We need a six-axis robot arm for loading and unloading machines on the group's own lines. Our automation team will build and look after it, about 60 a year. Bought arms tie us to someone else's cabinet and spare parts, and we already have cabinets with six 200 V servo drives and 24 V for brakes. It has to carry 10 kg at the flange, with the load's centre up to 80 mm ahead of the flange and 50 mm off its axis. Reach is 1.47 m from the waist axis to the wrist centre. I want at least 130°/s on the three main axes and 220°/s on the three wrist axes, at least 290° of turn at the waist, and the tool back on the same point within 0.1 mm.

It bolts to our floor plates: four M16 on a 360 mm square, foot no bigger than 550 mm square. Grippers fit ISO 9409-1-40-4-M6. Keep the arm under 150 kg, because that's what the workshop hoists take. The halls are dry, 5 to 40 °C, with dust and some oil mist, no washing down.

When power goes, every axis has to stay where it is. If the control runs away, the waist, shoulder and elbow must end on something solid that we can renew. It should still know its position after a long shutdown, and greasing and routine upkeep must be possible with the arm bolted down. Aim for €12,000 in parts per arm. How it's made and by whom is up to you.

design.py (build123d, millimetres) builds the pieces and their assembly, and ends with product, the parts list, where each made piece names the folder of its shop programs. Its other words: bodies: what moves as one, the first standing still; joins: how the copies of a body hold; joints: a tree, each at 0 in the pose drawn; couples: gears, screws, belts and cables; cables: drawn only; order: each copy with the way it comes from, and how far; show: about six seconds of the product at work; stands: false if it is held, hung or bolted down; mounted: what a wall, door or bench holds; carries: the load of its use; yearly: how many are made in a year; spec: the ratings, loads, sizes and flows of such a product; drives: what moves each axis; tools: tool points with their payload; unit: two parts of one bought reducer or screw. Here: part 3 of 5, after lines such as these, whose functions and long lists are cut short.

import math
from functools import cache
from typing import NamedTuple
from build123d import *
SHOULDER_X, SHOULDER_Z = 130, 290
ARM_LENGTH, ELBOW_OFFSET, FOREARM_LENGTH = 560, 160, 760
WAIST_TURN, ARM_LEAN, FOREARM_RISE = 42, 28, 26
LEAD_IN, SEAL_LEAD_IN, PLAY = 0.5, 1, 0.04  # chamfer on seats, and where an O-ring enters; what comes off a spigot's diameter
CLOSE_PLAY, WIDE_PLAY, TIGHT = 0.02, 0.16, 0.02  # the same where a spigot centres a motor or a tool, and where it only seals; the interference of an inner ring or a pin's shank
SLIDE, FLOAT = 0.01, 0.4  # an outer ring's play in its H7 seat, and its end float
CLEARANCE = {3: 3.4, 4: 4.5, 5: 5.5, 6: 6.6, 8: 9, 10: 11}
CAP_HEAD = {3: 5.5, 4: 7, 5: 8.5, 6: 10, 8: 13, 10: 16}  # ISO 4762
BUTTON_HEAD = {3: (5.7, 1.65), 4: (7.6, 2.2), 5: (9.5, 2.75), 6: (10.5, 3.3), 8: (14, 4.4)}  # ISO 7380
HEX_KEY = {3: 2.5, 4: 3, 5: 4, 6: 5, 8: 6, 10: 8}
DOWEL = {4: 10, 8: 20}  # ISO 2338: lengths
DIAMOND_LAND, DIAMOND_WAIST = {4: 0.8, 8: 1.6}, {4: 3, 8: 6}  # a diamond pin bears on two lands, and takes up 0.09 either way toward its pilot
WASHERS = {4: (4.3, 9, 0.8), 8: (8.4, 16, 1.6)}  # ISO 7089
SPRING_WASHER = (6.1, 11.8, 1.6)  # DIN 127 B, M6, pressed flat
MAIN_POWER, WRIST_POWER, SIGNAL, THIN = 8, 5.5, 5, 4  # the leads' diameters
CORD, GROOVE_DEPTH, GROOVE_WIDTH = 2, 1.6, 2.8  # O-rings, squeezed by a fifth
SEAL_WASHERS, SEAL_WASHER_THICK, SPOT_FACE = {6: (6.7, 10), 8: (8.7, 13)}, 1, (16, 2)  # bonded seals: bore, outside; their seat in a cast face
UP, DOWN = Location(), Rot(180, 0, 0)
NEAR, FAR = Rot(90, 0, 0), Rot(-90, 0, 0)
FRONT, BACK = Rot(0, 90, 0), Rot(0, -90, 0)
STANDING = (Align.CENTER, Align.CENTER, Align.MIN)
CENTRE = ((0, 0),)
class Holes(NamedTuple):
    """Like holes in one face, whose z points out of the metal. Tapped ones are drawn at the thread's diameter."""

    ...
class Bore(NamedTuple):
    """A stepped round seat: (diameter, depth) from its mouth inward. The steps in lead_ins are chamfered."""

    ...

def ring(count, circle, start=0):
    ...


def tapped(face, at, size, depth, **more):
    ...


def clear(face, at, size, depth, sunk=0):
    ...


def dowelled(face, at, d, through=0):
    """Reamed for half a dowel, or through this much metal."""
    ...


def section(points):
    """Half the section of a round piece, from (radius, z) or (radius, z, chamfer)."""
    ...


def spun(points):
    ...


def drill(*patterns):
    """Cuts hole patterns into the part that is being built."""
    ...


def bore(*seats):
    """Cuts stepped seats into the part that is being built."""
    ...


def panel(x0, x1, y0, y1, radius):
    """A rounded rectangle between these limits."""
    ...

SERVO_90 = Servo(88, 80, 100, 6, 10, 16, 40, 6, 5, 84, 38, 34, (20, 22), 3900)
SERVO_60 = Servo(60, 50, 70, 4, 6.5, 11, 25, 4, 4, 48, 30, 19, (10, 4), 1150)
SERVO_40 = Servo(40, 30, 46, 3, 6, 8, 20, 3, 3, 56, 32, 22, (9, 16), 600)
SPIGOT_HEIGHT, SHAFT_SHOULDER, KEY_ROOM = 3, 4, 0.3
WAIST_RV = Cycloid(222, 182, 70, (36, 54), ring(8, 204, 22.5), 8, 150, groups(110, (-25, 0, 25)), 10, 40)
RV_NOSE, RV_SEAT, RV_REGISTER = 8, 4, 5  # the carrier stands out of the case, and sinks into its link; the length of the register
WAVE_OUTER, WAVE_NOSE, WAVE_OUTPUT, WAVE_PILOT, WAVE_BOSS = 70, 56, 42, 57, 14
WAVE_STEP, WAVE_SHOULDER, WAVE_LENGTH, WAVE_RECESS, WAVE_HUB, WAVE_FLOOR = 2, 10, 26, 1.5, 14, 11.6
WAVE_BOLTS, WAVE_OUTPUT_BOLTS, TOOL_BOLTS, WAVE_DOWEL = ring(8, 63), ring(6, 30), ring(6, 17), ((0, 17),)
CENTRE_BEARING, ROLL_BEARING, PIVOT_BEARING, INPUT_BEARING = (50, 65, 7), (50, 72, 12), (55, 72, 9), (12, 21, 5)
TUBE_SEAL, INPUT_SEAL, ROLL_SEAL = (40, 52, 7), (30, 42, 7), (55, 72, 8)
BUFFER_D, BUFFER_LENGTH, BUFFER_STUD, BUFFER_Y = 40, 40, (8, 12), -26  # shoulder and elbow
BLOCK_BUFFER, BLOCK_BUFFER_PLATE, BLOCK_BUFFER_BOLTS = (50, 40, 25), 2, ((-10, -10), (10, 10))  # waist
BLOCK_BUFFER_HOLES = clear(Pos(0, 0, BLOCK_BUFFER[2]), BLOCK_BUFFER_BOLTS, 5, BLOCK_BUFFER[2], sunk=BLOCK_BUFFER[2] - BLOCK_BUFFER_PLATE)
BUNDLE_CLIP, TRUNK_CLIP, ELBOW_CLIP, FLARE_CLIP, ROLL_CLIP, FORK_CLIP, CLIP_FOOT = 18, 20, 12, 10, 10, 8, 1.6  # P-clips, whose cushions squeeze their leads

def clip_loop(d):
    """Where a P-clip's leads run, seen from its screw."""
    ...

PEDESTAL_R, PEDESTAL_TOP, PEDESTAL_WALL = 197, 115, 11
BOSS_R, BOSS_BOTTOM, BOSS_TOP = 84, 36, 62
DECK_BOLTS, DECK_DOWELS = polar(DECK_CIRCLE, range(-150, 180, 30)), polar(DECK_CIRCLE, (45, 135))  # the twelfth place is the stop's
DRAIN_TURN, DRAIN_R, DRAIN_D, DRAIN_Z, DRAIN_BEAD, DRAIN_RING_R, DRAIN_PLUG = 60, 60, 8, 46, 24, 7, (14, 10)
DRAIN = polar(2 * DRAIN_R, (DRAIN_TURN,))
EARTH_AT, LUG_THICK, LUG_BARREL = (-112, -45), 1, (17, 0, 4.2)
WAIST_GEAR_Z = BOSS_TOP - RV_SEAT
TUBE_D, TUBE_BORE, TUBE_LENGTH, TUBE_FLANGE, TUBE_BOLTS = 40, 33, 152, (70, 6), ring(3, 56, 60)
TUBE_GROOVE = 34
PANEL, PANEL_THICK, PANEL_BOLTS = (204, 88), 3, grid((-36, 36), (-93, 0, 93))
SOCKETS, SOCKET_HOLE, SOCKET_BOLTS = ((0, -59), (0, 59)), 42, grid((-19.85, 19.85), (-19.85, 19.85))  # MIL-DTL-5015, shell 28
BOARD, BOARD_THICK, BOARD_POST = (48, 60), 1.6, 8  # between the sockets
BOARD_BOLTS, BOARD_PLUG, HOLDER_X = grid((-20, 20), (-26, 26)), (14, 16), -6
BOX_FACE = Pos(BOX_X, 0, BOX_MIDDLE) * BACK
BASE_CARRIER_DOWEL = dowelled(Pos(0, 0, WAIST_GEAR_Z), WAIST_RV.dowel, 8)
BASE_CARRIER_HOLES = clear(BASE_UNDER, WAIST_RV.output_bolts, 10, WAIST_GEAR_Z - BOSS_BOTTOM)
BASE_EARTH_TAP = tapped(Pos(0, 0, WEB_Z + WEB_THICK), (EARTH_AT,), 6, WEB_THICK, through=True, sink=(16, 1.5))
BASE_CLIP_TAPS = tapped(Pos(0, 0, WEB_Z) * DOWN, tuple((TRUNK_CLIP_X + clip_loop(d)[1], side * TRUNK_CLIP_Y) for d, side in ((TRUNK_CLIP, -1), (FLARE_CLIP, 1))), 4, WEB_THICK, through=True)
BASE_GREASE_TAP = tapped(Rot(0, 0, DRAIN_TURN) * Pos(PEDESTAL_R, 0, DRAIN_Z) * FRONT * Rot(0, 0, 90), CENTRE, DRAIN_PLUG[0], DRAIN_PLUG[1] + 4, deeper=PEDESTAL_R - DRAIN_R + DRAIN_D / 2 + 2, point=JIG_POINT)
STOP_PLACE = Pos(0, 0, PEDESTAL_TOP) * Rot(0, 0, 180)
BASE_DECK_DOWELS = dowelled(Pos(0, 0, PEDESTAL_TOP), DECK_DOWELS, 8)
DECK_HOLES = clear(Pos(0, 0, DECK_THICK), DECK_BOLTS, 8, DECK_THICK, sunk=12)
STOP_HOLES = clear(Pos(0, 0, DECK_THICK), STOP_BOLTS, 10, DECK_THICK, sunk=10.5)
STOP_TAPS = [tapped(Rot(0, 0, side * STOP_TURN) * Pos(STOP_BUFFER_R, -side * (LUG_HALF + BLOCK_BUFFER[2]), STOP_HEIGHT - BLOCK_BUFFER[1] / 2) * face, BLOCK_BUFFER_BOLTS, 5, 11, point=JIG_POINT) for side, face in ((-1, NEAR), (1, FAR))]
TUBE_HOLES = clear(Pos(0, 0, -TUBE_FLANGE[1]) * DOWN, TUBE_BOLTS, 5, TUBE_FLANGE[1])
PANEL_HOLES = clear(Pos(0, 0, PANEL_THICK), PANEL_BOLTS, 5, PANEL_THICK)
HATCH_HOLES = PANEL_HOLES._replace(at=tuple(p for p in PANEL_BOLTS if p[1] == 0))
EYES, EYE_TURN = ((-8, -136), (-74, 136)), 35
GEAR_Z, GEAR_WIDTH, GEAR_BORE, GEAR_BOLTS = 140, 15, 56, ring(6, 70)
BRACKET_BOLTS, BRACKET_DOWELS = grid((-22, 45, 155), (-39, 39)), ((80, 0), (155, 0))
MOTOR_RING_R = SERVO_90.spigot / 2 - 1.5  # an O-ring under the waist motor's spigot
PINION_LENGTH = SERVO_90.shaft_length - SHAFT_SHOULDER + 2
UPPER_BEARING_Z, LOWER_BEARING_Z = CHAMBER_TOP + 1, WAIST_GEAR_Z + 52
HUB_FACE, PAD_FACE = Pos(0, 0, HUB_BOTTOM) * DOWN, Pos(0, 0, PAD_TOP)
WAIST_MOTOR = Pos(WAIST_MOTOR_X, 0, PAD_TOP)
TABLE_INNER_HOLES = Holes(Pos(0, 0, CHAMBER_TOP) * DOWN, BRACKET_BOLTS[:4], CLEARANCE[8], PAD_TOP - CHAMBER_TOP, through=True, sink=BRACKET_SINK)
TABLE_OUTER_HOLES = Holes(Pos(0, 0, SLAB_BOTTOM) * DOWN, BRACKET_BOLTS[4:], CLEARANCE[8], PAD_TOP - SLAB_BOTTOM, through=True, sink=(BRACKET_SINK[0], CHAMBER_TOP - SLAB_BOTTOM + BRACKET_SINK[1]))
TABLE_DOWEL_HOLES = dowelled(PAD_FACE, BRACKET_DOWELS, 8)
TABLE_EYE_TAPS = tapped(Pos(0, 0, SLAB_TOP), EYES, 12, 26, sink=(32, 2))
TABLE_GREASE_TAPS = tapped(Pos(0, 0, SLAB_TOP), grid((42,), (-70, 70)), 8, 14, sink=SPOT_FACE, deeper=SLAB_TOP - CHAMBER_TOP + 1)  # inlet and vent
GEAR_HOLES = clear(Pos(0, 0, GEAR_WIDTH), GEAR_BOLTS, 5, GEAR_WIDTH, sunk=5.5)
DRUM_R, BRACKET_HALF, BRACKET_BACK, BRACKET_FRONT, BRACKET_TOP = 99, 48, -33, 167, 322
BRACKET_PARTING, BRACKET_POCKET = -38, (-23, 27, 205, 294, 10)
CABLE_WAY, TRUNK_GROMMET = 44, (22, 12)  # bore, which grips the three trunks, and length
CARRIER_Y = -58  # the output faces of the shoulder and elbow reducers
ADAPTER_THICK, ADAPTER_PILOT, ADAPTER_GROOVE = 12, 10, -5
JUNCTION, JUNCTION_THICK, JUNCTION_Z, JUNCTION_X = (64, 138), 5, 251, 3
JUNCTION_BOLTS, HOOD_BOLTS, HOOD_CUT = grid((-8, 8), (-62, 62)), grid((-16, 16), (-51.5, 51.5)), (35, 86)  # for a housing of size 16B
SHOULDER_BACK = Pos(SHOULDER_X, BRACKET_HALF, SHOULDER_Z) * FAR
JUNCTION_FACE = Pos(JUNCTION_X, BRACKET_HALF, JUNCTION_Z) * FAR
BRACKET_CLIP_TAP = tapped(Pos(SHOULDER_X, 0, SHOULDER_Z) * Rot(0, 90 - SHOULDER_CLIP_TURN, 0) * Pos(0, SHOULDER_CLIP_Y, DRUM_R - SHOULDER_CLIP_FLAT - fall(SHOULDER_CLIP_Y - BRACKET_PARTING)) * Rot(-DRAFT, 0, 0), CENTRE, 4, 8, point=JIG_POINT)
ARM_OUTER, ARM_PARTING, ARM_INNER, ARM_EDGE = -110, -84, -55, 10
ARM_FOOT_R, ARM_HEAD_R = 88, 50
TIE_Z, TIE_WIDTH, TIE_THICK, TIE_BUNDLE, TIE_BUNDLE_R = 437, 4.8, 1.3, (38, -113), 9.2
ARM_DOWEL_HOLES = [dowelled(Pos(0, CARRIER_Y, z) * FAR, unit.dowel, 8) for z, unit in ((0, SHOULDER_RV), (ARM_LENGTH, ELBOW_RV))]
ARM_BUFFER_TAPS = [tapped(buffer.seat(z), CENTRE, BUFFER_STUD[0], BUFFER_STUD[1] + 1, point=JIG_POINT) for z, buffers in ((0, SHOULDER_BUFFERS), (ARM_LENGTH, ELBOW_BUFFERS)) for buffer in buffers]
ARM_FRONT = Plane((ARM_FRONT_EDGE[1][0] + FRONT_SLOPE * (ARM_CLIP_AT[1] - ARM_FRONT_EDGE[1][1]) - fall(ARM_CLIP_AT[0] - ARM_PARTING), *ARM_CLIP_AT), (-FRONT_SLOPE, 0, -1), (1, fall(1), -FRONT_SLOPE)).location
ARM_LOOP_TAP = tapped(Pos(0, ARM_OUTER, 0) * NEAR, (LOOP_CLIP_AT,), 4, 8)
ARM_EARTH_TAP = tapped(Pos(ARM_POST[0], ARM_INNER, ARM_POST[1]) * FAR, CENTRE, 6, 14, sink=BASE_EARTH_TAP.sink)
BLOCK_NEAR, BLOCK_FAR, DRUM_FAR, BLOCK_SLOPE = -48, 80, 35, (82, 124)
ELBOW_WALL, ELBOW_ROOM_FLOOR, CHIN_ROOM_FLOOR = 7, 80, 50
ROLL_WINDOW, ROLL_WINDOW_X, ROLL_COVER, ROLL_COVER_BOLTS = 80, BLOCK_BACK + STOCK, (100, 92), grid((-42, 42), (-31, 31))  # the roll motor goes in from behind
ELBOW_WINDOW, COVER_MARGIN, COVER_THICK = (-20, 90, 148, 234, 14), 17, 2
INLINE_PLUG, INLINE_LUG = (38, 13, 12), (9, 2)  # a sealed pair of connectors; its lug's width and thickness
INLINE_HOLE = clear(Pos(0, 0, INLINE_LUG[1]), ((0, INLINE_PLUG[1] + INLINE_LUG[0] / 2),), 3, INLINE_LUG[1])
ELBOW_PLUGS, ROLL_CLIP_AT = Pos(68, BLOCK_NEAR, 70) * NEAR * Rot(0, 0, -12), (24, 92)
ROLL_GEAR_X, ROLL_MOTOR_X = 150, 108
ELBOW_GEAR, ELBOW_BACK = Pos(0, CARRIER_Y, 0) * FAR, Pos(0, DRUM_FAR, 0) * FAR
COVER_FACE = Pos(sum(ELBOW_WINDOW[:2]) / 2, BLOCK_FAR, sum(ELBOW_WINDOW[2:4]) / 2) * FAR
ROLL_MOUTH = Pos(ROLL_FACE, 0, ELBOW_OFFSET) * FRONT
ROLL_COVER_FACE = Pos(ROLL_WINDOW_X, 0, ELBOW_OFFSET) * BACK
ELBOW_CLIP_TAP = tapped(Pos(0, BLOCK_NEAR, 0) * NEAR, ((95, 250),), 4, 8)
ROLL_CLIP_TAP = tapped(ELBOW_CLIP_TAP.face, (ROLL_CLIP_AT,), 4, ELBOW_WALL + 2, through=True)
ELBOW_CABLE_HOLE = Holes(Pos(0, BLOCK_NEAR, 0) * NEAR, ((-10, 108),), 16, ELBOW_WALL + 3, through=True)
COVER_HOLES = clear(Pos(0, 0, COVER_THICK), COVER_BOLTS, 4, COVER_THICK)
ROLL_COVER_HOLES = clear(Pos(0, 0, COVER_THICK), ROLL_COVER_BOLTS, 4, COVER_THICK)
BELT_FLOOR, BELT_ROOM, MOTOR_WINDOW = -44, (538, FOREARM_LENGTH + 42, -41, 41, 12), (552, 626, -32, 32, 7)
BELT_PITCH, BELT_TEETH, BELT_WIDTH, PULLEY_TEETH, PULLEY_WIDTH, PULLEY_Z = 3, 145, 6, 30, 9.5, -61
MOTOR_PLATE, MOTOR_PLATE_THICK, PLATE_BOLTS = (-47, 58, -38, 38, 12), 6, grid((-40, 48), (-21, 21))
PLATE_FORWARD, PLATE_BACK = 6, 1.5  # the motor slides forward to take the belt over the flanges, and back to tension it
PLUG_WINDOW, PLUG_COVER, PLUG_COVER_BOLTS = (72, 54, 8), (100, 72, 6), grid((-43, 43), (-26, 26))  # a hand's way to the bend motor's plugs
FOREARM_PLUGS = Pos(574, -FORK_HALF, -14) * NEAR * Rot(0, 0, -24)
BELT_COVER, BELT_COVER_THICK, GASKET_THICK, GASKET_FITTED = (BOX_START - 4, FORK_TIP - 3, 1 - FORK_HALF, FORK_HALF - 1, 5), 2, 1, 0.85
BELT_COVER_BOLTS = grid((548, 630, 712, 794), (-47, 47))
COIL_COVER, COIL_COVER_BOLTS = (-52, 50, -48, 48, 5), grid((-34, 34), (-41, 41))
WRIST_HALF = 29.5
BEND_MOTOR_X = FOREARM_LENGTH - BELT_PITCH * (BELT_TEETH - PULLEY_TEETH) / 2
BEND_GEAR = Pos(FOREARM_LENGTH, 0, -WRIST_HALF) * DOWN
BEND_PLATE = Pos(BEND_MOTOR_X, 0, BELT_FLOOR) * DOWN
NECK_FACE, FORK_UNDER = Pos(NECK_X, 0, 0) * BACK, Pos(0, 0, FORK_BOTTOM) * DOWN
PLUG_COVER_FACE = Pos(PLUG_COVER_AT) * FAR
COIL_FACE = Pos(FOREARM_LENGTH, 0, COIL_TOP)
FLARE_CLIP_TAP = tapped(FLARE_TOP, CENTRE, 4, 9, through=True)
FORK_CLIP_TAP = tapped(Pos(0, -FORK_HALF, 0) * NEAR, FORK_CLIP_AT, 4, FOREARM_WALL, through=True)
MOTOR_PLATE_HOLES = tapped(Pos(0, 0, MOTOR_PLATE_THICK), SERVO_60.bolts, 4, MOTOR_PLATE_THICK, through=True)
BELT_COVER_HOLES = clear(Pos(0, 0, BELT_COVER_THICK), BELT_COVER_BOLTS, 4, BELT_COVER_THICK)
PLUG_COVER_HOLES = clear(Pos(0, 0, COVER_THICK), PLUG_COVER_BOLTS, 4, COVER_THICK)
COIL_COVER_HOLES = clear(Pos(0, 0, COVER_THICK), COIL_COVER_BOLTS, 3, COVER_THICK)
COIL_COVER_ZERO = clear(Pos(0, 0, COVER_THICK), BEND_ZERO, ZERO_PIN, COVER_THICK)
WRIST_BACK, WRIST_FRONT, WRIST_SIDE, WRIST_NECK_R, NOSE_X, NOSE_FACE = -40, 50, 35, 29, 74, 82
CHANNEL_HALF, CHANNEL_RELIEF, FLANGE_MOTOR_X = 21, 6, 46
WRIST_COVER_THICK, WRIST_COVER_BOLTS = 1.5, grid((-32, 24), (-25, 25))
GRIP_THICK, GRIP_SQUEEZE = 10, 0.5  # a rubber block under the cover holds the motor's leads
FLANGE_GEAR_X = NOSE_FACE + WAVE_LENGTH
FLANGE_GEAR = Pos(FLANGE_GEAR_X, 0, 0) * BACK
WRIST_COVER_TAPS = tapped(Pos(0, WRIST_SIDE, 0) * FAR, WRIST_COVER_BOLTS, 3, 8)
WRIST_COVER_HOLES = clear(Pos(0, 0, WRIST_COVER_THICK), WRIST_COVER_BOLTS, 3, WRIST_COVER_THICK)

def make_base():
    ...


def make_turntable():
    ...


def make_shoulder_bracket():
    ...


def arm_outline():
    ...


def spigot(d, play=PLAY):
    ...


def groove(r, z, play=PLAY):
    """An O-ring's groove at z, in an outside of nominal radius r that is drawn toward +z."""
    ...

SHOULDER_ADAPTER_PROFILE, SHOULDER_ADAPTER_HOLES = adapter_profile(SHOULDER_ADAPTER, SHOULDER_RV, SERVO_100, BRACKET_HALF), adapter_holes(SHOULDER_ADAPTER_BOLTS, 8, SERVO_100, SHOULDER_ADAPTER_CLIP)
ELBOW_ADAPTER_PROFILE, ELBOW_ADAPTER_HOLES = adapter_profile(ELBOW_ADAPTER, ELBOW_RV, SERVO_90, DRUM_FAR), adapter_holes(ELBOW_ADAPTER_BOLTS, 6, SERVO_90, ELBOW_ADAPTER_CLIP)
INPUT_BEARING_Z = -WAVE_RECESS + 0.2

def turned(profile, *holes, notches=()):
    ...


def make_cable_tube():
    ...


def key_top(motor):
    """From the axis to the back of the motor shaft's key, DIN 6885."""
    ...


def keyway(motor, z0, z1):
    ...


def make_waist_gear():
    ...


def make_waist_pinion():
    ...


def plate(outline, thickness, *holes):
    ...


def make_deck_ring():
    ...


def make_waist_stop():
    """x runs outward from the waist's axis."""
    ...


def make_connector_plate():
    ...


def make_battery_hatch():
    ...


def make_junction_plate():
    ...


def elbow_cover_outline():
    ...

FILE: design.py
def make_elbow_cover():
    return plate(elbow_cover_outline(), COVER_THICK, COVER_HOLES)


def roll_cover_outline():
    with BuildSketch() as sketch:
        RectangleRounded(*ROLL_COVER, 8)
    return sketch.sketch


def make_roll_cover():
    return plate(roll_cover_outline(), COVER_THICK, ROLL_COVER_HOLES)


def plug_cover_outline():
    with BuildSketch() as sketch:
        RectangleRounded(*PLUG_COVER)
    return sketch.sketch


def make_plug_cover():
    return plate(plug_cover_outline(), COVER_THICK, PLUG_COVER_HOLES)


def coil_cover_outline():
    return panel(*COIL_COVER)


def make_coil_cover():
    return plate(coil_cover_outline(), COVER_THICK, COIL_COVER_HOLES, COIL_COVER_ZERO)


def motor_plate_outline():
    with BuildSketch() as sketch:
        add(panel(*MOTOR_PLATE))
        Circle(SERVO_60.spigot / 2 + 0.1, mode=Mode.SUBTRACT)
        for x, y in PLATE_BOLTS:  # slots for the belt; the rear ones run out at the edge
            back, front = x - PLATE_FORWARD if x > 0 else MOTOR_PLATE[0] - 1, x + PLATE_BACK
            SlotCenterPoint(((back + front) / 2, y), (front, y), CLEARANCE[4], mode=Mode.SUBTRACT)
    return sketch.sketch


def make_motor_plate():
    return plate(motor_plate_outline(), MOTOR_PLATE_THICK, MOTOR_PLATE_HOLES)


def belt_cover_outline():
    return panel(*BELT_COVER)


def make_belt_cover():
    return plate(belt_cover_outline(), BELT_COVER_THICK, BELT_COVER_HOLES)


def belt_gasket_outline():
    with BuildSketch() as sketch:
        add(panel(*BELT_COVER))
        add(panel(*BELT_ROOM), mode=Mode.SUBTRACT)
        with Locations(*BELT_COVER_BOLTS):
            Circle(CLEARANCE[4] / 2, mode=Mode.SUBTRACT)
    return sketch.sketch


def make_belt_gasket():
    return plate(belt_gasket_outline(), GASKET_THICK)


def wrist_cover_outline():
    return panel(WRIST_BACK, WRIST_FRONT, -WRIST_HALF, WRIST_HALF, 2)


def make_wrist_cover():
    return plate(wrist_cover_outline(), WRIST_COVER_THICK, WRIST_COVER_HOLES)


def lead_grip_outline():
    """x runs across the wrist's channel and y from the motor to the cover; its notches are narrower than the leads."""
    foot = SERVO_40.frame / 2 - GRIP_SQUEEZE
    with BuildSketch() as sketch:
        add(panel(0.5 - CHANNEL_HALF, CHANNEL_HALF - 0.5, foot, WRIST_SIDE, 1))
        for x, y, _ in SERVO_40.plugs:
            SlotCenterPoint((x, foot), (x, y), THIN - GRIP_SQUEEZE, mode=Mode.SUBTRACT)
    return sketch.sketch


def make_lead_grip():
    return plate(lead_grip_outline(), GRIP_THICK)


def make_battery_board():
    """Keeps the six encoders' turn counters alive while the cabinet is off."""
    with BuildPart() as part:
        with BuildSketch():
            Rectangle(*BOARD)
            with Locations(*BOARD_BOLTS):
                Circle(1.6, mode=Mode.SUBTRACT)
            with Locations((HOLDER_X - 6, -23.25), (HOLDER_X + 6, 23.25)):  # the cell holder's pegs
                Circle(1.32, mode=Mode.SUBTRACT)
        extrude(amount=BOARD_THICK)
    return part.part


# ================================================================ bought units
def motor_holes(motor):
    """The smallest frame has a tapped flange; the others are screwed from behind."""
    if motor.frame == 40:
        return tapped(DOWN, motor.bolts, motor.screw, motor.flange, through=True)
    return clear(Pos(0, 0, motor.flange), motor.bolts, motor.screw, motor.flange)


def motor_section(motor, inset=0):
    with BuildSketch() as sketch:
        RectangleRounded(motor.frame - 2 * inset, motor.frame - 2 * inset, motor.frame / 12)
        with Locations(*ring(4, motor.circle + motor.frame / 2 - CAP_HEAD[motor.screw] - 1.5, 45)):
            Circle(motor.frame / 4, mode=Mode.SUBTRACT)
    return sketch.sketch


def motor_plug(motor, k):
    (x, y, z), (d, length) = motor.plugs[k], motor.plug
    with Locations(Pos(x, y, z) * (DOWN if motor.frame == 40 else FRONT)):
        Cylinder(d / 2, length + motor.frame / 10, align=STANDING)


@cache
def make_motor_stator(motor):
    """Flange at z = 0, shaft toward -z."""
    with BuildPart() as part:
        with BuildSketch():
            RectangleRounded(motor.frame, motor.frame, motor.frame / (7 if motor.frame > 40 else 12))
        extrude(amount=motor.flange)
        extrude(Pos(0, 0, motor.flange) * motor_section(motor, 0.5), motor.stator - motor.flange)
        revolve(section([(0, 0), (0, -SPIGOT_HEIGHT), (spigot(motor.spigot, CLOSE_PLAY), -SPIGOT_HEIGHT, LEAD_IN), (spigot(motor.spigot, CLOSE_PLAY), 0)]), axis=Axis.Z)
        for k in (0, 1) if motor.frame == 40 else ():
            motor_plug(motor, k)
        journal, gap = motor.shaft / 2 + 2.03, motor.frame / 4 + 0.5
        bore(Bore(Pos(0, 0, motor.stator), ((2 * gap, motor.stator - motor.flange - 4), (2 * journal, motor.stator + SPIGOT_HEIGHT)), ()))
        drill(motor_holes(motor))
    return part.part


@cache
def make_motor_rotor(motor):
    r, magnets, end, disc = motor.shaft / 2 - 0.005, motor.frame / 4, motor.stator + motor.brake, motor.stator + motor.brake / 2
    with BuildPart() as part:
        revolve(section([(0, -motor.shaft_length), (r, -motor.shaft_length, LEAD_IN), (r, -SHAFT_SHOULDER), (r + 2, -SHAFT_SHOULDER), (r + 2, motor.flange + 4.2), (magnets, motor.flange + 4.2), (magnets, motor.stator - 0.2), (r, motor.stator - 0.2),
                         (r, disc), (1.3 * magnets, disc), (1.3 * magnets, disc + 3), (r, disc + 3), (r, end + 6), (magnets, end + 6), (magnets, end + 7), (0, end + 7)]), axis=Axis.Z)
        with Locations((r - 1, 0, 1 - motor.shaft_length)):
            Box(key_top(motor) - r + 1, motor.key - 0.02, motor.shaft_length - SHAFT_SHOULDER - 4, align=(Align.MIN, Align.CENTER, Align.MIN))
        drill(shaft_tap(motor))
    return part.part


def shaft_tap(motor):
    return tapped(Pos(0, 0, -motor.shaft_length) * DOWN, CENTRE, motor.shaft_screw, 3 * motor.shaft_screw)


@cache
def make_motor_brake(motor):
    r, disc = motor.shaft / 2 + 0.03, motor.stator + motor.brake / 2
    with BuildPart() as part:
        extrude(Pos(0, 0, motor.stator) * motor_section(motor), motor.brake)
        if motor.frame > 40:
            motor_plug(motor, 0)
        revolve(section([(0, motor.stator), (r, motor.stator), (r, disc - 0.2), (motor.frame / 3, disc - 0.2), (motor.frame / 3, disc + 3.2), (r, disc + 3.2), (r, motor.stator + motor.brake), (0, motor.stator + motor.brake)]), axis=Axis.Z, mode=Mode.SUBTRACT)
    return part.part


@cache
def make_motor_encoder(motor):
    z, r = motor.stator + motor.brake, 0.43 * motor.frame
    with BuildPart() as part:
        revolve(section([(motor.frame / 4 + 2, z), (r, z), (r, motor.length, motor.frame / 25), (0, motor.length), (0, z + 9), (motor.frame / 4 + 2, z + 9)]), axis=Axis.Z)
        if motor.frame > 40:
            motor_plug(motor, 1)
    return part.part


def race(r, z):
    """A bearing's vee in a bore or outside of radius r."""
    return [(r, z - 3), (r + 3, z), (r, z + 3)]


def case_holes(unit):
    return clear(Pos(0, 0, unit.flange[0]) * DOWN, unit.case_bolts, unit.case_screw, unit.flange[1] - unit.flange[0])


def carrier_taps(unit):
    return tapped(DOWN, unit.output_bolts, unit.output_screw, 2 * unit.output_screw)


def case_groove(unit):
    return unit.flange[1] + 7


def output_groove(unit):
    """The mean radius of the O-ring in the carrier's face: inside the screws, whose holes so stay dry."""
    return unit.hollow / 2 + 7


@cache
def make_cycloid_case(unit):
    """Output face at z = 0, input toward +z."""
    inner, r, register, step = unit.pilot / 2 - 8, spigot(unit.pilot), spigot(unit.register, CLOSE_PLAY), unit.length - RV_REGISTER
    return turned([(inner, RV_NOSE), (r, RV_NOSE, 1), (r, unit.flange[0]), (unit.outer / 2, unit.flange[0], LEAD_IN), (unit.outer / 2, unit.flange[1], LEAD_IN), (r, unit.flange[1]), *groove(unit.pilot / 2, case_groove(unit)), (r, step, 1), (register, step), (register, unit.length, LEAD_IN), (inner, unit.length),
                   *race(inner, unit.length - 8)[::-1], *race(inner, RV_NOSE + 9)[::-1]], case_holes(unit))


@cache
def make_cycloid_carrier(unit):
    outer, r, seal, top = unit.pilot / 2 - 8.05, spigot(unit.output), output_groove(unit), unit.length - 1
    if unit is WAIST_RV:
        seat = LOWER_BEARING_Z - WAIST_GEAR_Z
        inside = [(spigot(CENTRE_BEARING[1], -SLIDE), top, LEAD_IN), (spigot(CENTRE_BEARING[1], -SLIDE), seat), (30, seat), (30, seat - 3), (unit.hollow / 2, seat - 3), (unit.hollow / 2, 0, 1)]
    else:
        inside = [(16, top), (16, 38), (unit.hollow / 2, 38), (unit.hollow / 2, 0)]
    return turned([(seal - GROOVE_WIDTH / 2, 0), (seal - GROOVE_WIDTH / 2, GROOVE_DEPTH), (seal + GROOVE_WIDTH / 2, GROOVE_DEPTH), (seal + GROOVE_WIDTH / 2, 0), (r, 0, 0.3), (r, RV_NOSE), (outer, RV_NOSE), *race(outer, RV_NOSE + 9), *race(outer, unit.length - 8), (outer, top), *inside], carrier_taps(unit), dowelled(DOWN, unit.dowel, 8))


def make_waist_carrier():
    """Its grease way leads from the room of the cycloid discs, just above the lower bearing, out through the output face."""
    level, rim = RV_NOSE + 18, WAIST_RV.pilot / 2 - 8
    with BuildPart() as part:
        add(make_cycloid_carrier(WAIST_RV))
        with Locations(DRAIN[0]):
            Cylinder(DRAIN_D / 2, level + DRAIN_D, align=STANDING, mode=Mode.SUBTRACT)
            add(make_sleeve(2 * DRAIN_RING_R - GROOVE_WIDTH, 2 * DRAIN_RING_R + GROOVE_WIDTH, GROOVE_DEPTH), mode=Mode.SUBTRACT)
        drill(Holes(Rot(0, 0, DRAIN_TURN) * Pos(rim, 0, level) * FRONT, CENTRE, DRAIN_D - 1, rim - DRAIN_R, through=True))
    return part.part


def gear_screw_seat(shaft_end, length, size):
    """Where the head of the screw bears that draws an input gear onto its motor's shaft."""
    return shaft_end - length + 2 * size


SHOULDER_MOTOR_Z, ELBOW_MOTOR_Z = BRACKET_HALF + ADAPTER_THICK - CARRIER_Y, DRUM_FAR + ADAPTER_THICK - CARRIER_Y
INPUT_SCREW = 70


@cache
def make_cycloid_input(unit, motor, motor_z):
    """The sun gear on its sleeve; its teeth are left off."""
    end = motor_z - motor.shaft_length
    seat, r = gear_screw_seat(end, INPUT_SCREW, 6), unit.hollow / 2 - 1
    with BuildPart() as part:
        revolve(section([(3.3, seat), (r, seat, LEAD_IN), (r, seat + 12), (r - 2, seat + 12), (r - 2, end - 6), (INPUT_SEAL[0] / 2, end - 6), (INPUT_SEAL[0] / 2, motor_z - SHAFT_SHOULDER - 1, 1), (motor.shaft / 2, motor_z - SHAFT_SHOULDER - 1, LEAD_IN), (motor.shaft / 2, end), (3.3, end)]), axis=Axis.Z)
        keyway(motor, end, motor_z)
    return part.part


SLEEVE_TAPS = tapped(Pos(0, 0, GEAR_Z), GEAR_BOLTS, 5, 8, through=True)


def make_centre_sleeve():
    """The waist reducer's hollow sun gear; its teeth are left off."""
    r, low, high, inner = spigot(CENTRE_BEARING[0], -TIGHT), LOWER_BEARING_Z + CENTRE_BEARING[2], UPPER_BEARING_Z, TUBE_D / 2 + 1.5
    return turned([(inner, LOWER_BEARING_Z), (r, LOWER_BEARING_Z, LEAD_IN), (r, low), (r + 2, low), (r + 2, low + 1), (31.5, low + 1), (31.5, GEAR_Z - 8), (41, GEAR_Z - 8), (41, GEAR_Z), (spigot(GEAR_BORE), GEAR_Z), (spigot(GEAR_BORE), high, 1), (r, high), (r, high + CENTRE_BEARING[2], LEAD_IN), (inner, high + CENTRE_BEARING[2])], SLEEVE_TAPS)


@cache
def make_wave_case():
    """Circular spline and the crossed roller bearing's outer ring; output face at z = 0."""
    inner, floor = WAVE_OUTPUT / 2 + 0.05, WAVE_LENGTH - WAVE_RECESS
    return turned([(inner, WAVE_STEP), (spigot(WAVE_NOSE), WAVE_STEP, LEAD_IN), (spigot(WAVE_NOSE), WAVE_SHOULDER), (WAVE_OUTER / 2, WAVE_SHOULDER, 0.3), (WAVE_OUTER / 2, WAVE_LENGTH, 0.3), (WAVE_PILOT / 2, WAVE_LENGTH), (WAVE_PILOT / 2, floor), (25.1, floor), (25.1, 18), (26, 18), (26, 10.5), (inner, 10.5), *race(inner, 6.2)[::-1]],
                  clear(Pos(0, 0, WAVE_LENGTH), WAVE_BOLTS, 3, WAVE_LENGTH - WAVE_SHOULDER))


def wave_taps(bolts):
    return tapped(DOWN, bolts, 4, 8.5, deeper=9)


BEND_OUTPUT_TAPS, FLANGE_OUTPUT_TAPS = wave_taps(WAVE_OUTPUT_BOLTS), wave_taps(TOOL_BOLTS)
WAVE_DOWEL_HOLE = dowelled(DOWN * Rot(0, 0, 180), WAVE_DOWEL, 4)
HUB_BEARING_Z = WAVE_FLOOR - INPUT_BEARING[2]


def make_wave_output(holes, boss=0):
    """Flexspline and the bearing's inner ring: open for the wave generator's screw, or with a pilot boss and a seat for the input shaft's inner bearing."""
    r, seat, floor = spigot(WAVE_OUTPUT), spigot(INPUT_BEARING[1], -SLIDE), HUB_BEARING_Z - FLOAT
    hub = [(seat, WAVE_FLOOR, LEAD_IN), (seat, floor), (seat - 1, floor), (seat - 1, floor - 1), (0, floor - 1), (0, -boss), (spigot(WAVE_BOSS), -boss, LEAD_IN), (spigot(WAVE_BOSS), 0)] if boss else [(4, WAVE_FLOOR), (4, 0)]
    return turned([*hub, (r, 0, 0.3), *race(r, 6.2), (r, 11), (25, 11), (25, 24), (24.4, 24), (24.4, WAVE_FLOOR)], holes, WAVE_DOWEL_HOLE)


WAVE_DISC = [(9, WAVE_HUB), (9, 17), (24.3, 17), (24.3, 23.5)]
ROLL_MOTOR_Z, FLANGE_MOTOR_Z = ROLL_GEAR_X - ROLL_MOTOR_X, FLANGE_GEAR_X - FLANGE_MOTOR_X


@cache
def make_wave_generator(motor, motor_z):
    end, r = motor_z - motor.shaft_length, CLEARANCE[motor.shaft_screw] / 2
    with BuildPart() as part:
        revolve(section([(r, WAVE_HUB), *WAVE_DISC, (10, 23.5), (10, motor_z - SHAFT_SHOULDER - 1), (motor.shaft / 2, motor_z - SHAFT_SHOULDER - 1, LEAD_IN), (motor.shaft / 2, end), (r, end)]), axis=Axis.Z)
        keyway(motor, end, motor_z)
    return part.part


BEND_PULLEY_Z = -PULLEY_Z - WRIST_HALF
KEY_SEAT, KEY_LENGTH = Pos(key_top(SERVO_60) - SERVO_60.key, 0, BEND_PULLEY_Z + 0.25), 8


def make_key():
    with BuildPart() as part:
        Box(SERVO_60.key, SERVO_60.key, KEY_LENGTH, align=(Align.MIN, Align.CENTER, Align.MIN))
    return part.part


def make_wave_generator_with_shaft():
    """It runs in a bearing on each side of its disc, so that the belt's pull passes the flexspline by."""
    seat, journal, r, end = WAVE_LENGTH + INPUT_BEARING_Z, spigot(INPUT_BEARING[0], -TIGHT / 2), SERVO_60.shaft / 2 - 0.005, BEND_PULLEY_Z + PULLEY_WIDTH
    with BuildPart() as part:
        revolve(section([(0, HUB_BEARING_Z), (journal, HUB_BEARING_Z, 0.3), (journal, WAVE_FLOOR), (7, WAVE_FLOOR), (7, WAVE_HUB), *WAVE_DISC, (7, 23.5), (7, seat), (journal, seat), (journal, BEND_PULLEY_Z, 0.3), (r, BEND_PULLEY_Z), (r, end, LEAD_IN), (0, end)]), axis=Axis.Z)
        add(KEY_SEAT * make_key(), mode=Mode.SUBTRACT)
    return part.part


PULLEY_R = BELT_PITCH * PULLEY_TEETH / (2 * math.pi) - 0.38
PULLEY_TAP = tapped(Pos(-PULLEY_R - 0.5, 0, PULLEY_WIDTH / 2) * BACK, CENTRE, 3, PULLEY_R + 0.5 - SERVO_60.shaft / 2, through=True)


@cache
def make_pulley():
    with BuildPart() as part:
        r, rim = SERVO_60.shaft / 2, PULLEY_R + 2
        revolve(section([(r, 0, 0.3), (rim, 0), (rim, 1), (PULLEY_R, 1), (PULLEY_R, PULLEY_WIDTH - 1), (rim, PULLEY_WIDTH - 1), (rim, PULLEY_WIDTH), (r, PULLEY_WIDTH, 0.3)]), axis=Axis.Z)
        with BuildSketch(Plane.XY.offset(1)):
            with PolarLocations(PULLEY_R - 0.3, PULLEY_TEETH):
                Circle(0.95)
        extrude(amount=PULLEY_WIDTH - 2, mode=Mode.SUBTRACT)
        keyway(SERVO_60, 0, PULLEY_WIDTH)
        drill(PULLEY_TAP)
    return part.part


def make_belt():
    """From the motor's pulley at the origin to the reducer's; its teeth are left off."""
    span = FOREARM_LENGTH - BEND_MOTOR_X
    with BuildPart() as part:
        with BuildSketch():
            with Locations((span / 2, 0)):
                SlotCenterToCenter(span, 2 * PULLEY_R + 2.4)
                SlotCenterToCenter(span, 2 * PULLEY_R, mode=Mode.SUBTRACT)
        extrude(amount=BELT_WIDTH / 2, both=True)
    return part.part


@cache
def make_bearing_ring(sizes, outer):
    """The inner ring carries the balls, drawn as a bead that runs in the outer ring's groove."""
    inner, outside, width = sizes[0] / 2, sizes[1] / 2, sizes[2]
    middle, bead = (inner + outside) / 2, min(outside - inner, width) / 4
    if outer:
        return turned([(middle + 0.05, 0), (outside, 0, 0.3), (outside, width, 0.3), (middle + 0.05, width), (middle + 0.05, width / 2 + bead), (middle + 0.05 + bead, width / 2), (middle + 0.05, width / 2 - bead)])
    return turned([(inner, 0, 0.3), (middle - 0.5, 0), (middle, width / 2 - bead), (middle + bead, width / 2), (middle, width / 2 + bead), (middle - 0.5, width), (inner, width, 0.3)])


@cache
def make_lip_seal(sizes):
    """Its rubber jacket is 0.2 over the seat, its lip 0.6 under the shaft."""
    inner, outside, width = sizes[0] / 2, sizes[1] / 2 + 0.1, sizes[2]
    return turned([(inner + 0.6, 0), (outside, 0), (outside, width, 0.4), (outside - 1.5, width), (outside - 1.5, 1.5), (inner + 2.2, 1.5), (inner + 1.8, width - 1), (inner + 0.6, width - 1), (inner - 0.3, width - 2.5), (inner + 0.6, width - 4)])


@cache
def make_o_ring(mean_radius):
    with BuildPart() as part:
        Torus(mean_radius, CORD / 2)
    return part.part

def socket(top, size, depth):
    with BuildSketch(mode=Mode.PRIVATE) as sketch:
        RegularPolygon(size / 2, 6, major_radius=False)
    extrude(Pos(0, 0, top) * sketch.sketch, -depth, mode=Mode.SUBTRACT)


@cache
def make_cap_screw(size, length):
    with BuildPart() as part:
        revolve(section([(0, -length), (size / 2, -length, 0.1 * size), (size / 2, 0), (CAP_HEAD[size] / 2, 0), (CAP_HEAD[size] / 2, size, 0.1 * size), (0, size)]), axis=Axis.Z)
        socket(size, HEX_KEY[size], 0.55 * size)
    return part.part


@cache
def make_button_screw(size, length):
    d, height = BUTTON_HEAD[size]
    with BuildPart() as part:
        revolve(section([(0, -length), (size / 2, -length, 0.1 * size), (size / 2, 0), (d / 2, 0), (d / 2, 0.15 * height), (0.42 * d, 0.6 * height), (0.26 * d, height), (0, height)]), axis=Axis.Z)
        socket(height, 0.62 * size, 0.6 * height)
    return part.part


@cache
def make_set_screw(size, length):
    with BuildPart() as part:
        revolve(section([(0, -length), (size / 2, -length, 0.1 * size), (size / 2, 0), (0, 0)]), axis=Axis.Z)
        socket(0, size / 2, 0.4 * length)
    return part.part


@cache
def make_sleeve(inner, outer, length):
    return turned([(inner / 2, 0), (outer / 2, 0), (outer / 2, length), (inner / 2, length)])


def make_earth_lug():
    """A ring terminal for M6, its barrel cranked up toward +x."""
    with BuildPart() as part:
        add(make_sleeve(6.5, 11, LUG_THICK))
        with BuildSketch(Plane.XZ):
            Polygon((4.5, 0), (7.4, 0), (7.4, LUG_BARREL[2]), (6.4, LUG_BARREL[2]), (6.4, LUG_THICK), (4.5, LUG_THICK), align=None)
        extrude(amount=1.5, both=True)
        with Locations(Pos(LUG_BARREL) * BACK):
            Cylinder(2.3, 10, align=STANDING)
    return part.part


@cache
def make_dowel(d):
    return turned([(0, 0), (d / 2, 0, 0.2 + d / 20), (d / 2, DOWEL[d], 0.2 + d / 20), (0, DOWEL[d])])


@cache
def make_diamond_pin(d):
    """Its round shank is pressed in; its head bears along y and is relieved along x."""
    length, lead = DOWEL[d], 0.2 + d / 20
    with BuildPart() as part:
        revolve(section([(0, 0), (spigot(d, -TIGHT), 0, lead), (spigot(d, -TIGHT), length / 2), (spigot(d), length / 2), (spigot(d), length, lead), (0, length)]), axis=Axis.Z)
        with BuildSketch(Plane.XY.offset(length / 2)):
            land = (DIAMOND_LAND[d] / 2, math.sqrt(spigot(d) ** 2 - DIAMOND_LAND[d] ** 2 / 4))
            with PolarLocations(0, 2):
                Polygon((DIAMOND_WAIST[d] / 2, 0), (land[0], -land[1]), (d, -d), (d, d), land, align=None)
        extrude(amount=length / 2, mode=Mode.SUBTRACT)
    return part.part


def make_eye_bolt():
    """DIN 580, M12."""
    with BuildPart() as part:
        revolve(section([(0, -20.5), (6, -20.5, 1), (6, 0), (15, 0), (15, 3), (10, 10), (0, 10)]), axis=Axis.Z)
        with Locations(Pos(0, 0, 28) * NEAR):
            Torus(21, 6)
    return part.part


def make_round_buffer():
    """Its bonded steel foot, with the stud, lies on z = 0."""
    size, length = BUFFER_STUD
    return turned([(0, -length), (size / 2, -length, 0.1 * size), (size / 2, 0), (BUFFER_D / 2, 0), (BUFFER_D / 2, BUFFER_LENGTH, 1), (0, BUFFER_LENGTH)])


def make_block_buffer():
    """Its screws bear on its bonded steel foot, below the deepest crush."""
    length, width, thick = BLOCK_BUFFER
    return plate(panel(-length / 2, length / 2, -width / 2, width / 2, 2), thick, BLOCK_BUFFER_HOLES)


def make_drain_plug():
    """DIN 906; its taper is left off."""
    return make_set_screw(*DRAIN_PLUG)


def make_socket():
    """A square-flanged circular socket of shell size 28; its flange lies on z = 0."""
    with BuildPart() as part:
        with BuildSketch():
            RectangleRounded(50.8, 50.8, 5)
        extrude(amount=3)
        revolve(section([(0, -14), (SOCKET_HOLE / 2 - 0.5, -14, 1), (SOCKET_HOLE / 2 - 0.5, 0), (22.2, 0), (22.2, 22, 1), (19, 22), (19, 8), (0, 8)]), axis=Axis.Z)
        with Locations((18.5, 0, 8)):
            Box(2, 3, 10, align=STANDING)
        drill(clear(Pos(0, 0, 3), SOCKET_BOLTS, 3, 3))
    return part.part


HOOD, HOOD_FLANGE, HOOD_SEAM, HOOD_LEVER = (43, 93, 105), (43, 113), 29, (7, 14, 36)  # size 16B: a bulkhead housing of 29 under a high hood of 76
M40, M16, M12 = (46, 38), (20, 22), (15, 19)  # cable glands: across flats, height. The large one's insert has a hole for each of the arm's nine leads
GLANDS = {"arm": (Pos(HOOD[0] / 2, 18, 74) * FRONT, M40), "waist power": (Pos(-HOOD[0] / 2, 6, 56) * BACK, M16), "waist signal": (Pos(-HOOD[0] / 2, -24, 56) * BACK, M12),
          "shoulder power": (Pos(-6, 28, HOOD[2]), M16), "shoulder signal": (Pos(8, 4, HOOD[2]), M12)}


def make_junction_plug():
    """A rectangular bulkhead connector with its hood locked on by two levers, and a gland for each way out."""
    with BuildPart() as part:
        with BuildSketch():
            RectangleRounded(*HOOD_FLANGE, 4)
        extrude(amount=4)
        with BuildSketch():
            RectangleRounded(*HOOD[:2], 5)
        extrude(amount=HOOD[2])
        fillet(part.edges().group_by(Axis.Z)[-1], 4)
        with BuildSketch(Plane.XY.offset(HOOD_SEAM - 2)):
            RectangleRounded(HOOD[0] + 2, HOOD[1] + 2, 6)
        extrude(amount=4)
        with Locations(*[(0, y, HOOD_SEAM) for y in (-30, 30)]):
            Box(HOOD[0] + 2 * HOOD_LEVER[0], *HOOD_LEVER[1:])
        with BuildSketch():
            RectangleRounded(HOOD_CUT[0] - 2, HOOD_CUT[1] - 2, 3)
        extrude(amount=-JUNCTION_THICK - 2)
        for place, (flats, height) in GLANDS.values():
            with BuildSketch(Plane(place)):
                RegularPolygon(flats / 2, 6, major_radius=False)
            extrude(amount=height / 4)
            add(place * spun([(0, 0), (flats / 2 - 1, 0), (flats / 2 - 1, height, flats / 8), (0, height)]))
        drill(clear(Pos(0, 0, 4), HOOD_BOLTS, 4, 4))
    return part.part


POST_TAP = tapped(Pos(0, 0, BOARD_POST), CENTRE, 3, 6, deeper=6.5)


def make_standoff():
    with BuildPart() as part:
        with BuildSketch():
            RegularPolygon(5.5 / 2, 6, major_radius=False)
        extrude(amount=BOARD_POST)
        with Locations(DOWN):
            Cylinder(1.5, PANEL_THICK, align=STANDING)
        drill(POST_TAP)
    return part.part


def make_bush(hole, lead, length):
    """A rubber bush, a little larger than its hole, that grips its leads; without any, a blanking plug. Slit and lips are left off."""
    return turned([(lead / 2, 0), (hole / 2 + 0.3, 0, 1), (hole / 2 + 0.3, length, 0.5), (lead / 2, length)])


def make_inline_plug():
    """A mated pair of sealed, keyed connectors with a cable seal at each end; it lies on z = 0, beside the x axis."""
    length, width, height = INLINE_PLUG
    with BuildPart() as part:
        with Locations((0, width / 2)):
            Box(length - 12, width, height, align=STANDING)
            fillet(part.edges().filter_by(Axis.X).group_by(Axis.Z)[-1], 3)
            with Locations(Pos(0, 0, height / 2) * FRONT):
                Cylinder(height / 2 - 1, length)
            with Locations((0, 0, height)):
                Box(12, 5, 3)
        extrude(panel(-INLINE_LUG[0] / 2, INLINE_LUG[0] / 2, width / 2, width + INLINE_LUG[0] - 1, 2), INLINE_LUG[1])
        drill(INLINE_HOLE)
    return part.part


@cache
def make_cable_clip(d):
    """A P-clip; its screw stands at the origin and its cables run along x."""
    _, reach, height = clip_loop(d)
    with BuildPart() as part:
        with BuildSketch(Plane.YZ):
            with Locations((reach, height)):
                Circle(height)
            with Locations((-6, 0)):
                Rectangle(reach + 6, CLIP_FOOT, align=(Align.MIN, Align.MIN))
            with Locations((reach, height)):
                Circle(d / 2, mode=Mode.SUBTRACT)
        extrude(amount=6, both=True)
        drill(clear(Pos(0, 0, CLIP_FOOT), CENTRE, 4, CLIP_FOOT))
    return part.part


def wrapped(circles):
    """What a band encloses that is drawn tight round circles (x, y, radius), anticlockwise."""
    touch = lambda circle, turn: (circle[0] + circle[2] * math.cos(turn), circle[1] + circle[2] * math.sin(turn))
    pairs = list(zip(circles, [*circles[1:], circles[0]]))
    turns = [math.atan2(b[1] - a[1], b[0] - a[0]) - math.acos((a[2] - b[2]) / math.dist(a[:2], b[:2])) for a, b in pairs]
    with BuildSketch(mode=Mode.PRIVATE) as sketch:
        with BuildLine():
            for (a, b), turn, onward in zip(pairs, turns, [*turns[1:], turns[0]]):
                Line(touch(a, turn), touch(b, turn))
                RadiusArc(touch(b, turn), touch(b, onward), -b[2])
        make_face()
    return sketch.sketch


def make_cable_tie():
    """Round the lower arm and the harness."""
    side = (arm_outline() & Pos(0, TIE_Z) * Rectangle(4 * ARM_FOOT_R, TIE_WIDTH)).bounding_box()
    circles = ((*TIE_BUNDLE, TIE_BUNDLE_R), (side.max.X - 3, ARM_INNER - 3, 3), (side.min.X + 3, ARM_INNER - 3, 3), (side.min.X + ARM_EDGE, ARM_OUTER + ARM_EDGE, ARM_EDGE))
    with BuildPart() as part:
        with BuildSketch():
            add(wrapped([(x, y, r + TIE_THICK) for x, y, r in circles]))
            add(wrapped(circles), mode=Mode.SUBTRACT)
        extrude(amount=TIE_WIDTH / 2, both=True)
        with Locations(Pos(TIE_BUNDLE) * Rot(0, 0, -30) * Pos(TIE_BUNDLE_R + 3.2, 0)):
            Box(6, 8, 8)
    return part.part


# ================================================================ where everything sits
ON_BASE = Rot(0, 0, -WAIST_TURN)
ON_ARM = Pos(SHOULDER_X, 0, SHOULDER_Z) * Rot(0, -ARM_LEAN, 0)
ON_ELBOW = ON_ARM * Pos(0, 0, ARM_LENGTH) * Rot(0, ARM_LEAN - FOREARM_RISE, 0)
ON_FOREARM = ON_ELBOW * Pos(0, 0, ELBOW_OFFSET)
ON_WRIST = ON_FOREARM * Pos(FOREARM_LENGTH, 0, 0)


def up(z):
    return Pos(0, 0, z)


AT_DECK, AT_PANEL, AT_TUBE = ON_BASE * up(PEDESTAL_TOP), ON_BASE * BOX_FACE, ON_BASE * up(BOSS_BOTTOM)
AT_STOP = ON_BASE * STOP_PLACE
AT_BLOCK_BUFFERS, AT_BUFFERS = [AT_STOP * taps.face for taps in STOP_TAPS], [ON_ARM * tap.face for tap in ARM_BUFFER_TAPS]
AT_DRAIN_PLUG = ON_BASE * BASE_GREASE_TAP.face * up(-2)
AT_EARTHS = [ON_BASE * BASE_EARTH_TAP.seats()[0] * Rot(0, 0, 90), ON_ARM * ARM_EARTH_TAP.seats()[0] * Rot(0, 0, -90)]
AT_SOCKETS = [AT_PANEL * Pos(x, y, PANEL_THICK) for x, y in SOCKETS]
AT_HATCH = AT_PANEL * up(PANEL_THICK)
AT_BOARD = AT_HATCH * up(-BOARD_POST) * DOWN
AT_WAIST_CASE, AT_WAIST_CARRIER = up(WAIST_GEAR_Z), ON_BASE * up(WAIST_GEAR_Z)
AT_PINION = WAIST_MOTOR * up(-SHAFT_SHOULDER - PINION_LENGTH)
AT_HOOD = JUNCTION_FACE * up(JUNCTION_THICK)
AT_SHOULDER_MOTOR, AT_SHOULDER_CARRIER = SHOULDER_BACK * up(ADAPTER_THICK), ON_ARM * Pos(0, CARRIER_Y, 0) * FAR
AT_ELBOW_CASE, AT_ELBOW_CARRIER = ON_ELBOW * ELBOW_GEAR, ON_ARM * Pos(0, CARRIER_Y, ARM_LENGTH) * FAR
AT_ELBOW_ADAPTER, AT_COVER = ON_ELBOW * ELBOW_BACK, ON_ELBOW * COVER_FACE
AT_ELBOW_MOTOR = AT_ELBOW_ADAPTER * up(ADAPTER_THICK)
AT_ROLL_HOUSING, AT_ROLL_SHAFT = ON_ELBOW * ROLL_MOUTH, ON_FOREARM * Pos(ROLL_GEAR_X, 0, 0) * FRONT
AT_ROLL_GEAR = ON_FOREARM * Pos(ROLL_GEAR_X, 0, 0) * BACK
ROLL_KEY = Rot(0, 0, -112.5)  # the motor's leads face the cover
AT_ROLL_ADAPTER, AT_ROLL_MOTOR = AT_ROLL_GEAR * up(WAVE_LENGTH), AT_ROLL_GEAR * up(ROLL_MOTOR_Z) * ROLL_KEY
AT_BEND_GEAR, AT_MOTOR_PLATE, AT_BEND_MOTOR = ON_FOREARM * BEND_GEAR, ON_FOREARM * BEND_PLATE, ON_FOREARM * Pos(BEND_MOTOR_X, 0, BELT_FLOOR)
AT_INPUT_CAP, AT_COIL_COVER = AT_BEND_GEAR * up(WAVE_LENGTH), ON_FOREARM * COIL_FACE
AT_PULLEYS = [ON_FOREARM * Pos(x, 0, PULLEY_Z) * DOWN for x in (BEND_MOTOR_X, FOREARM_LENGTH)]
AT_BELT_COVER = ON_FOREARM * FORK_UNDER * up(GASKET_FITTED)
AT_FLANGE_GEAR, AT_WRIST_COVER = ON_WRIST * FLANGE_GEAR, ON_WRIST * WRIST_COVER_TAPS.face
AT_FLANGE_MOTOR, AT_TOOL = AT_FLANGE_GEAR * up(FLANGE_MOTOR_Z), ON_WRIST * Pos(FLANGE_GEAR_X, 0, 0) * FRONT
AT_NOSE_RING = ON_WRIST * Pos(FLANGE_GEAR_X - WAVE_SHOULDER, 0, 0) * FRONT
AT_ROLL_COVER, AT_PLUG_COVER = ON_ELBOW * ROLL_COVER_FACE, ON_FOREARM * PLUG_COVER_FACE
AT_GRIP = AT_FLANGE_MOTOR * up(FLANGE_MOTOR_X - WRIST_BACK - GRIP_THICK)
AT_FOREARM_PLUG, AT_ELBOW_PLUG = ON_FOREARM * FOREARM_PLUGS, ON_ELBOW * ELBOW_PLUGS
AT_POWER_PLUGS = [AT_FOREARM_PLUG, AT_ELBOW_PLUG]
AT_ENCODER_PLUGS = [at * Rot(0, 0, 180) for at in AT_POWER_PLUGS]
AT_GROMMET = ON_ELBOW * ELBOW_CABLE_HOLE.seats()[0] * up(-ELBOW_WALL)
AT_TRUNK_CLIP, AT_SIGNAL_CLIP = [ON_BASE * seat * Rot(0, 0, 90) for seat in BASE_CLIP_TAPS.seats()]
AT_BUNDLE_CLIPS = [SHOULDER_BACK * SHOULDER_ADAPTER_HOLES[3].seats()[0] * Rot(0, 0, -15), BRACKET_CLIP_TAP.face * Rot(0, 0, -20), ON_ARM * ARM_FRONT * Rot(0, 0, 30)]
AT_LOOP_CLIPS = [ON_ARM * ARM_LOOP_TAP.seats()[0] * Rot(0, 0, 70), AT_ELBOW_ADAPTER * ELBOW_ADAPTER_HOLES[3].seats()[0] * Rot(0, 0, 90)]
AT_ELBOW_CLIP, AT_ROLL_CLIP = [ON_ELBOW * seat * Rot(0, 0, turn) for seat, turn in zip(ELBOW_CLIP_TAP.seats() + ROLL_CLIP_TAP.seats(), (180, 172))]
AT_FLARE_CLIP, AT_FORK_CLIP = [ON_FOREARM * tap.seats()[0] * Rot(0, 0, turn) for tap, turn in ((FLARE_CLIP_TAP, 180), (FORK_CLIP_TAP, 204))]
AT_CLIPS = [AT_ELBOW_CLIP, AT_FLARE_CLIP, AT_FORK_CLIP, AT_TRUNK_CLIP, AT_SIGNAL_CLIP, *AT_BUNDLE_CLIPS, *AT_LOOP_CLIPS, AT_ROLL_CLIP]


def screws(place, holes, length, make=make_cap_screw, lift=0):
    """The screws that go through these clearance holes."""
    size = next(m for m, d in CLEARANCE.items() if d == holes.d)
    return [place * seat * up(lift) * make(size, length) for seat in holes.seats()]


def dowels(place, holes):
    return [place * seat * up(-DOWEL[holes.d] / 2) * make_dowel(holes.d) for seat in holes.seats()]


def diamond_pin(place, holes, pilot=(0, 0)):
    """In the pattern's last hole, its lands square to the line from the pilot or round dowel that locates the piece."""
    x, y = holes.at[-1]
    return place * holes.seats()[-1] * Rot(0, 0, math.degrees(math.atan2(y - pilot[1], x - pilot[0]))) * up(-DOWEL[holes.d] / 2) * make_diamond_pin(holes.d)


def washers(place, holes, size):
    return [place * seat * make_sleeve(*WASHERS[size]) for seat in holes.seats()]


def plugs(place, holes):
    return [place * seat * up(SEAL_WASHER_THICK) * make_button_screw(holes.d, holes.d + 2) for seat in holes.seats()]


def seal_washers(place, holes, size):
    """Under every head whose hole leads into grease; their rubber lips are left off."""
    return [place * seat * make_sleeve(*SEAL_WASHERS[size], SEAL_WASHER_THICK) for seat in holes.seats()]


def o_ring(place, d, z):
    return place * up(z) * make_o_ring(d / 2 - GROOVE_DEPTH + CORD / 2)


def face_ring(place, unit):
    return place * up(GROOVE_DEPTH - CORD / 2) * make_o_ring(output_groove(unit))


if __name__ == "__main__":
    assembly = Compound(children=[
        ON_BASE * make_base(),  # Base-1
        AT_DECK * make_deck_ring(),  # Deck ring-1
        dowels(ON_BASE, BASE_DECK_DOWELS)[0],  # Deck dowel-1
        diamond_pin(ON_BASE, BASE_DECK_DOWELS, DECK_DOWELS[0]),  # Deck diamond pin-1
        *screws(AT_DECK, DECK_HOLES, 20),  # Deck screw
        AT_STOP * make_waist_stop(),  # Waist stop-1
        *screws(AT_STOP, STOP_HOLES, 25),  # Stop screw
        *[at * make_block_buffer() for at in AT_BLOCK_BUFFERS],  # Waist buffer
        *[s for at in AT_BLOCK_BUFFERS for s in screws(at, BLOCK_BUFFER_HOLES, 12)],  # Buffer screw
        *[at * make_round_buffer() for at in AT_BUFFERS],  # Stop buffer
        AT_DRAIN_PLUG * make_drain_plug(),  # Drain plug-1
        *[at * make_earth_lug() for at in AT_EARTHS],  # Earth lug
        *[at * up(LUG_THICK) * make_sleeve(*SPRING_WASHER) for at in AT_EARTHS],  # Earth washer
        *[at * up(LUG_THICK + SPRING_WASHER[2]) * make_cap_screw(6, 12) for at in AT_EARTHS],  # Earth screw
        AT_PANEL * make_connector_plate(),  # Connector plate-1
        *screws(AT_PANEL, PANEL_HOLES._replace(at=[p for p in PANEL_BOLTS if p[1]]), 10, make_button_screw),  # Connector plate screw
        AT_HATCH * make_battery_hatch(),  # Battery hatch-1
        *screws(AT_HATCH, HATCH_HOLES, 12, make_button_screw),  # Hatch screw
        AT_SOCKETS[0] * make_socket(),  # Power socket-1
        AT_SOCKETS[1] * make_socket(),  # Signal socket-1
        *[s for at in AT_SOCKETS for s in screws(at, clear(up(3), SOCKET_BOLTS, 3, 3), 6)],  # Socket screw
        *[AT_BOARD * Pos(x, y, -BOARD_POST) * make_standoff() for x, y in BOARD_BOLTS],  # Standoff
        AT_BOARD * make_battery_board(),  # Battery board-1
        *screws(AT_BOARD, clear(up(BOARD_THICK), BOARD_BOLTS, 3, BOARD_THICK), 6),  # Board screw
        AT_TUBE * make_cable_tube(),  # Cable tube-1
        o_ring(AT_TUBE, TUBE_D, TUBE_GROOVE),  # Tube O-ring-1
        *screws(AT_TUBE, TUBE_HOLES, 14),  # Tube screw
        AT_TRUNK_CLIP * make_cable_clip(TRUNK_CLIP),  # Trunk clip-1
        up(BRACKET_POCKET[2] - 2 - TRUNK_GROMMET[1]) * make_bush(CABLE_WAY, *TRUNK_GROMMET),  # Trunk grommet-1
        # J1
        AT_WAIST_CARRIER * make_waist_carrier(),  # Waist reducer carrier-1
        AT_WAIST_CARRIER * Pos(*DRAIN[0], GROOVE_DEPTH - CORD / 2) * make_o_ring(DRAIN_RING_R),  # Drain O-ring-1
        face_ring(AT_WAIST_CARRIER, WAIST_RV),  # Waist carrier O-ring-1
        *screws(ON_BASE, BASE_CARRIER_HOLES, 35),  # Waist carrier screw
        *[diamond_pin(ON_BASE, BASE_CARRIER_DOWEL), *(diamond_pin(ON_ARM, hole) for hole in ARM_DOWEL_HOLES)],  # Carrier dowel
        AT_WAIST_CASE * make_cycloid_case(WAIST_RV),  # Waist reducer case-1
        o_ring(AT_WAIST_CASE, WAIST_RV.pilot, case_groove(WAIST_RV)),  # Waist case O-ring-1
        *screws(AT_WAIST_CASE, case_holes(WAIST_RV), 30),  # Waist case screw
        UP * make_centre_sleeve(),  # Waist reducer sun gear-1
        *[up(z) * make_bearing_ring(CENTRE_BEARING, False) for z in (LOWER_BEARING_Z, UPPER_BEARING_Z)],  # Centre bearing inner ring
        *[up(z) * make_bearing_ring(CENTRE_BEARING, True) for z in (LOWER_BEARING_Z, UPPER_BEARING_Z)],  # Centre bearing outer ring
        up(GEAR_Z) * make_waist_gear(),  # Waist gear-1
        *screws(up(GEAR_Z), GEAR_HOLES, 16),  # Waist gear screw
        UP * make_turntable(),  # Turntable-1
        PAD_FACE * DOWN * make_lip_seal(TUBE_SEAL),  # Tube seal-1
        *seal_washers(UP, TABLE_GREASE_TAPS, 8),  # Waist plug washer
        *plugs(UP, TABLE_GREASE_TAPS),  # Waist grease plug
        *[seat * Rot(0, 0, math.copysign(EYE_TURN, -seat.position.Y)) * make_eye_bolt() for seat in TABLE_EYE_TAPS.seats()],  # Eye bolt
        WAIST_MOTOR * up(CORD / 2 - SPIGOT_HEIGHT - GROOVE_DEPTH) * make_o_ring(MOTOR_RING_R),  # Waist motor O-ring-1
        WAIST_MOTOR * make_motor_stator(SERVO_90),  # Waist motor stator-1
        WAIST_MOTOR * make_motor_rotor(SERVO_90),  # Waist motor rotor-1
        WAIST_MOTOR * make_motor_brake(SERVO_90),  # Waist motor brake-1
        WAIST_MOTOR * make_motor_encoder(SERVO_90),  # Waist motor encoder-1
        *screws(WAIST_MOTOR, motor_holes(SERVO_90), 20),  # Waist motor screw
        AT_PINION * make_waist_pinion(),  # Waist pinion-1
        AT_PINION * DOWN * make_sleeve(6.6, 22, 2),  # Pinion washer-1
        AT_PINION * DOWN * up(2) * make_cap_screw(6, 16),  # Pinion screw-1
        # J2
        UP * make_shoulder_bracket(),  # Shoulder bracket-1
        dowels(UP, TABLE_DOWEL_HOLES)[0],  # Bracket dowel-1
        diamond_pin(UP, TABLE_DOWEL_HOLES, BRACKET_DOWELS[0]),  # Bracket diamond pin-1
        *[w for holes in (TABLE_INNER_HOLES, TABLE_OUTER_HOLES) for w in washers(UP, holes, 8)],  # Bracket washer
        *[s for holes in (TABLE_INNER_HOLES, TABLE_OUTER_HOLES) for s in screws(UP, holes, 25, lift=WASHERS[8][2])],  # Bracket screw
        JUNCTION_FACE * make_junction_plate(),  # Junction plate-1
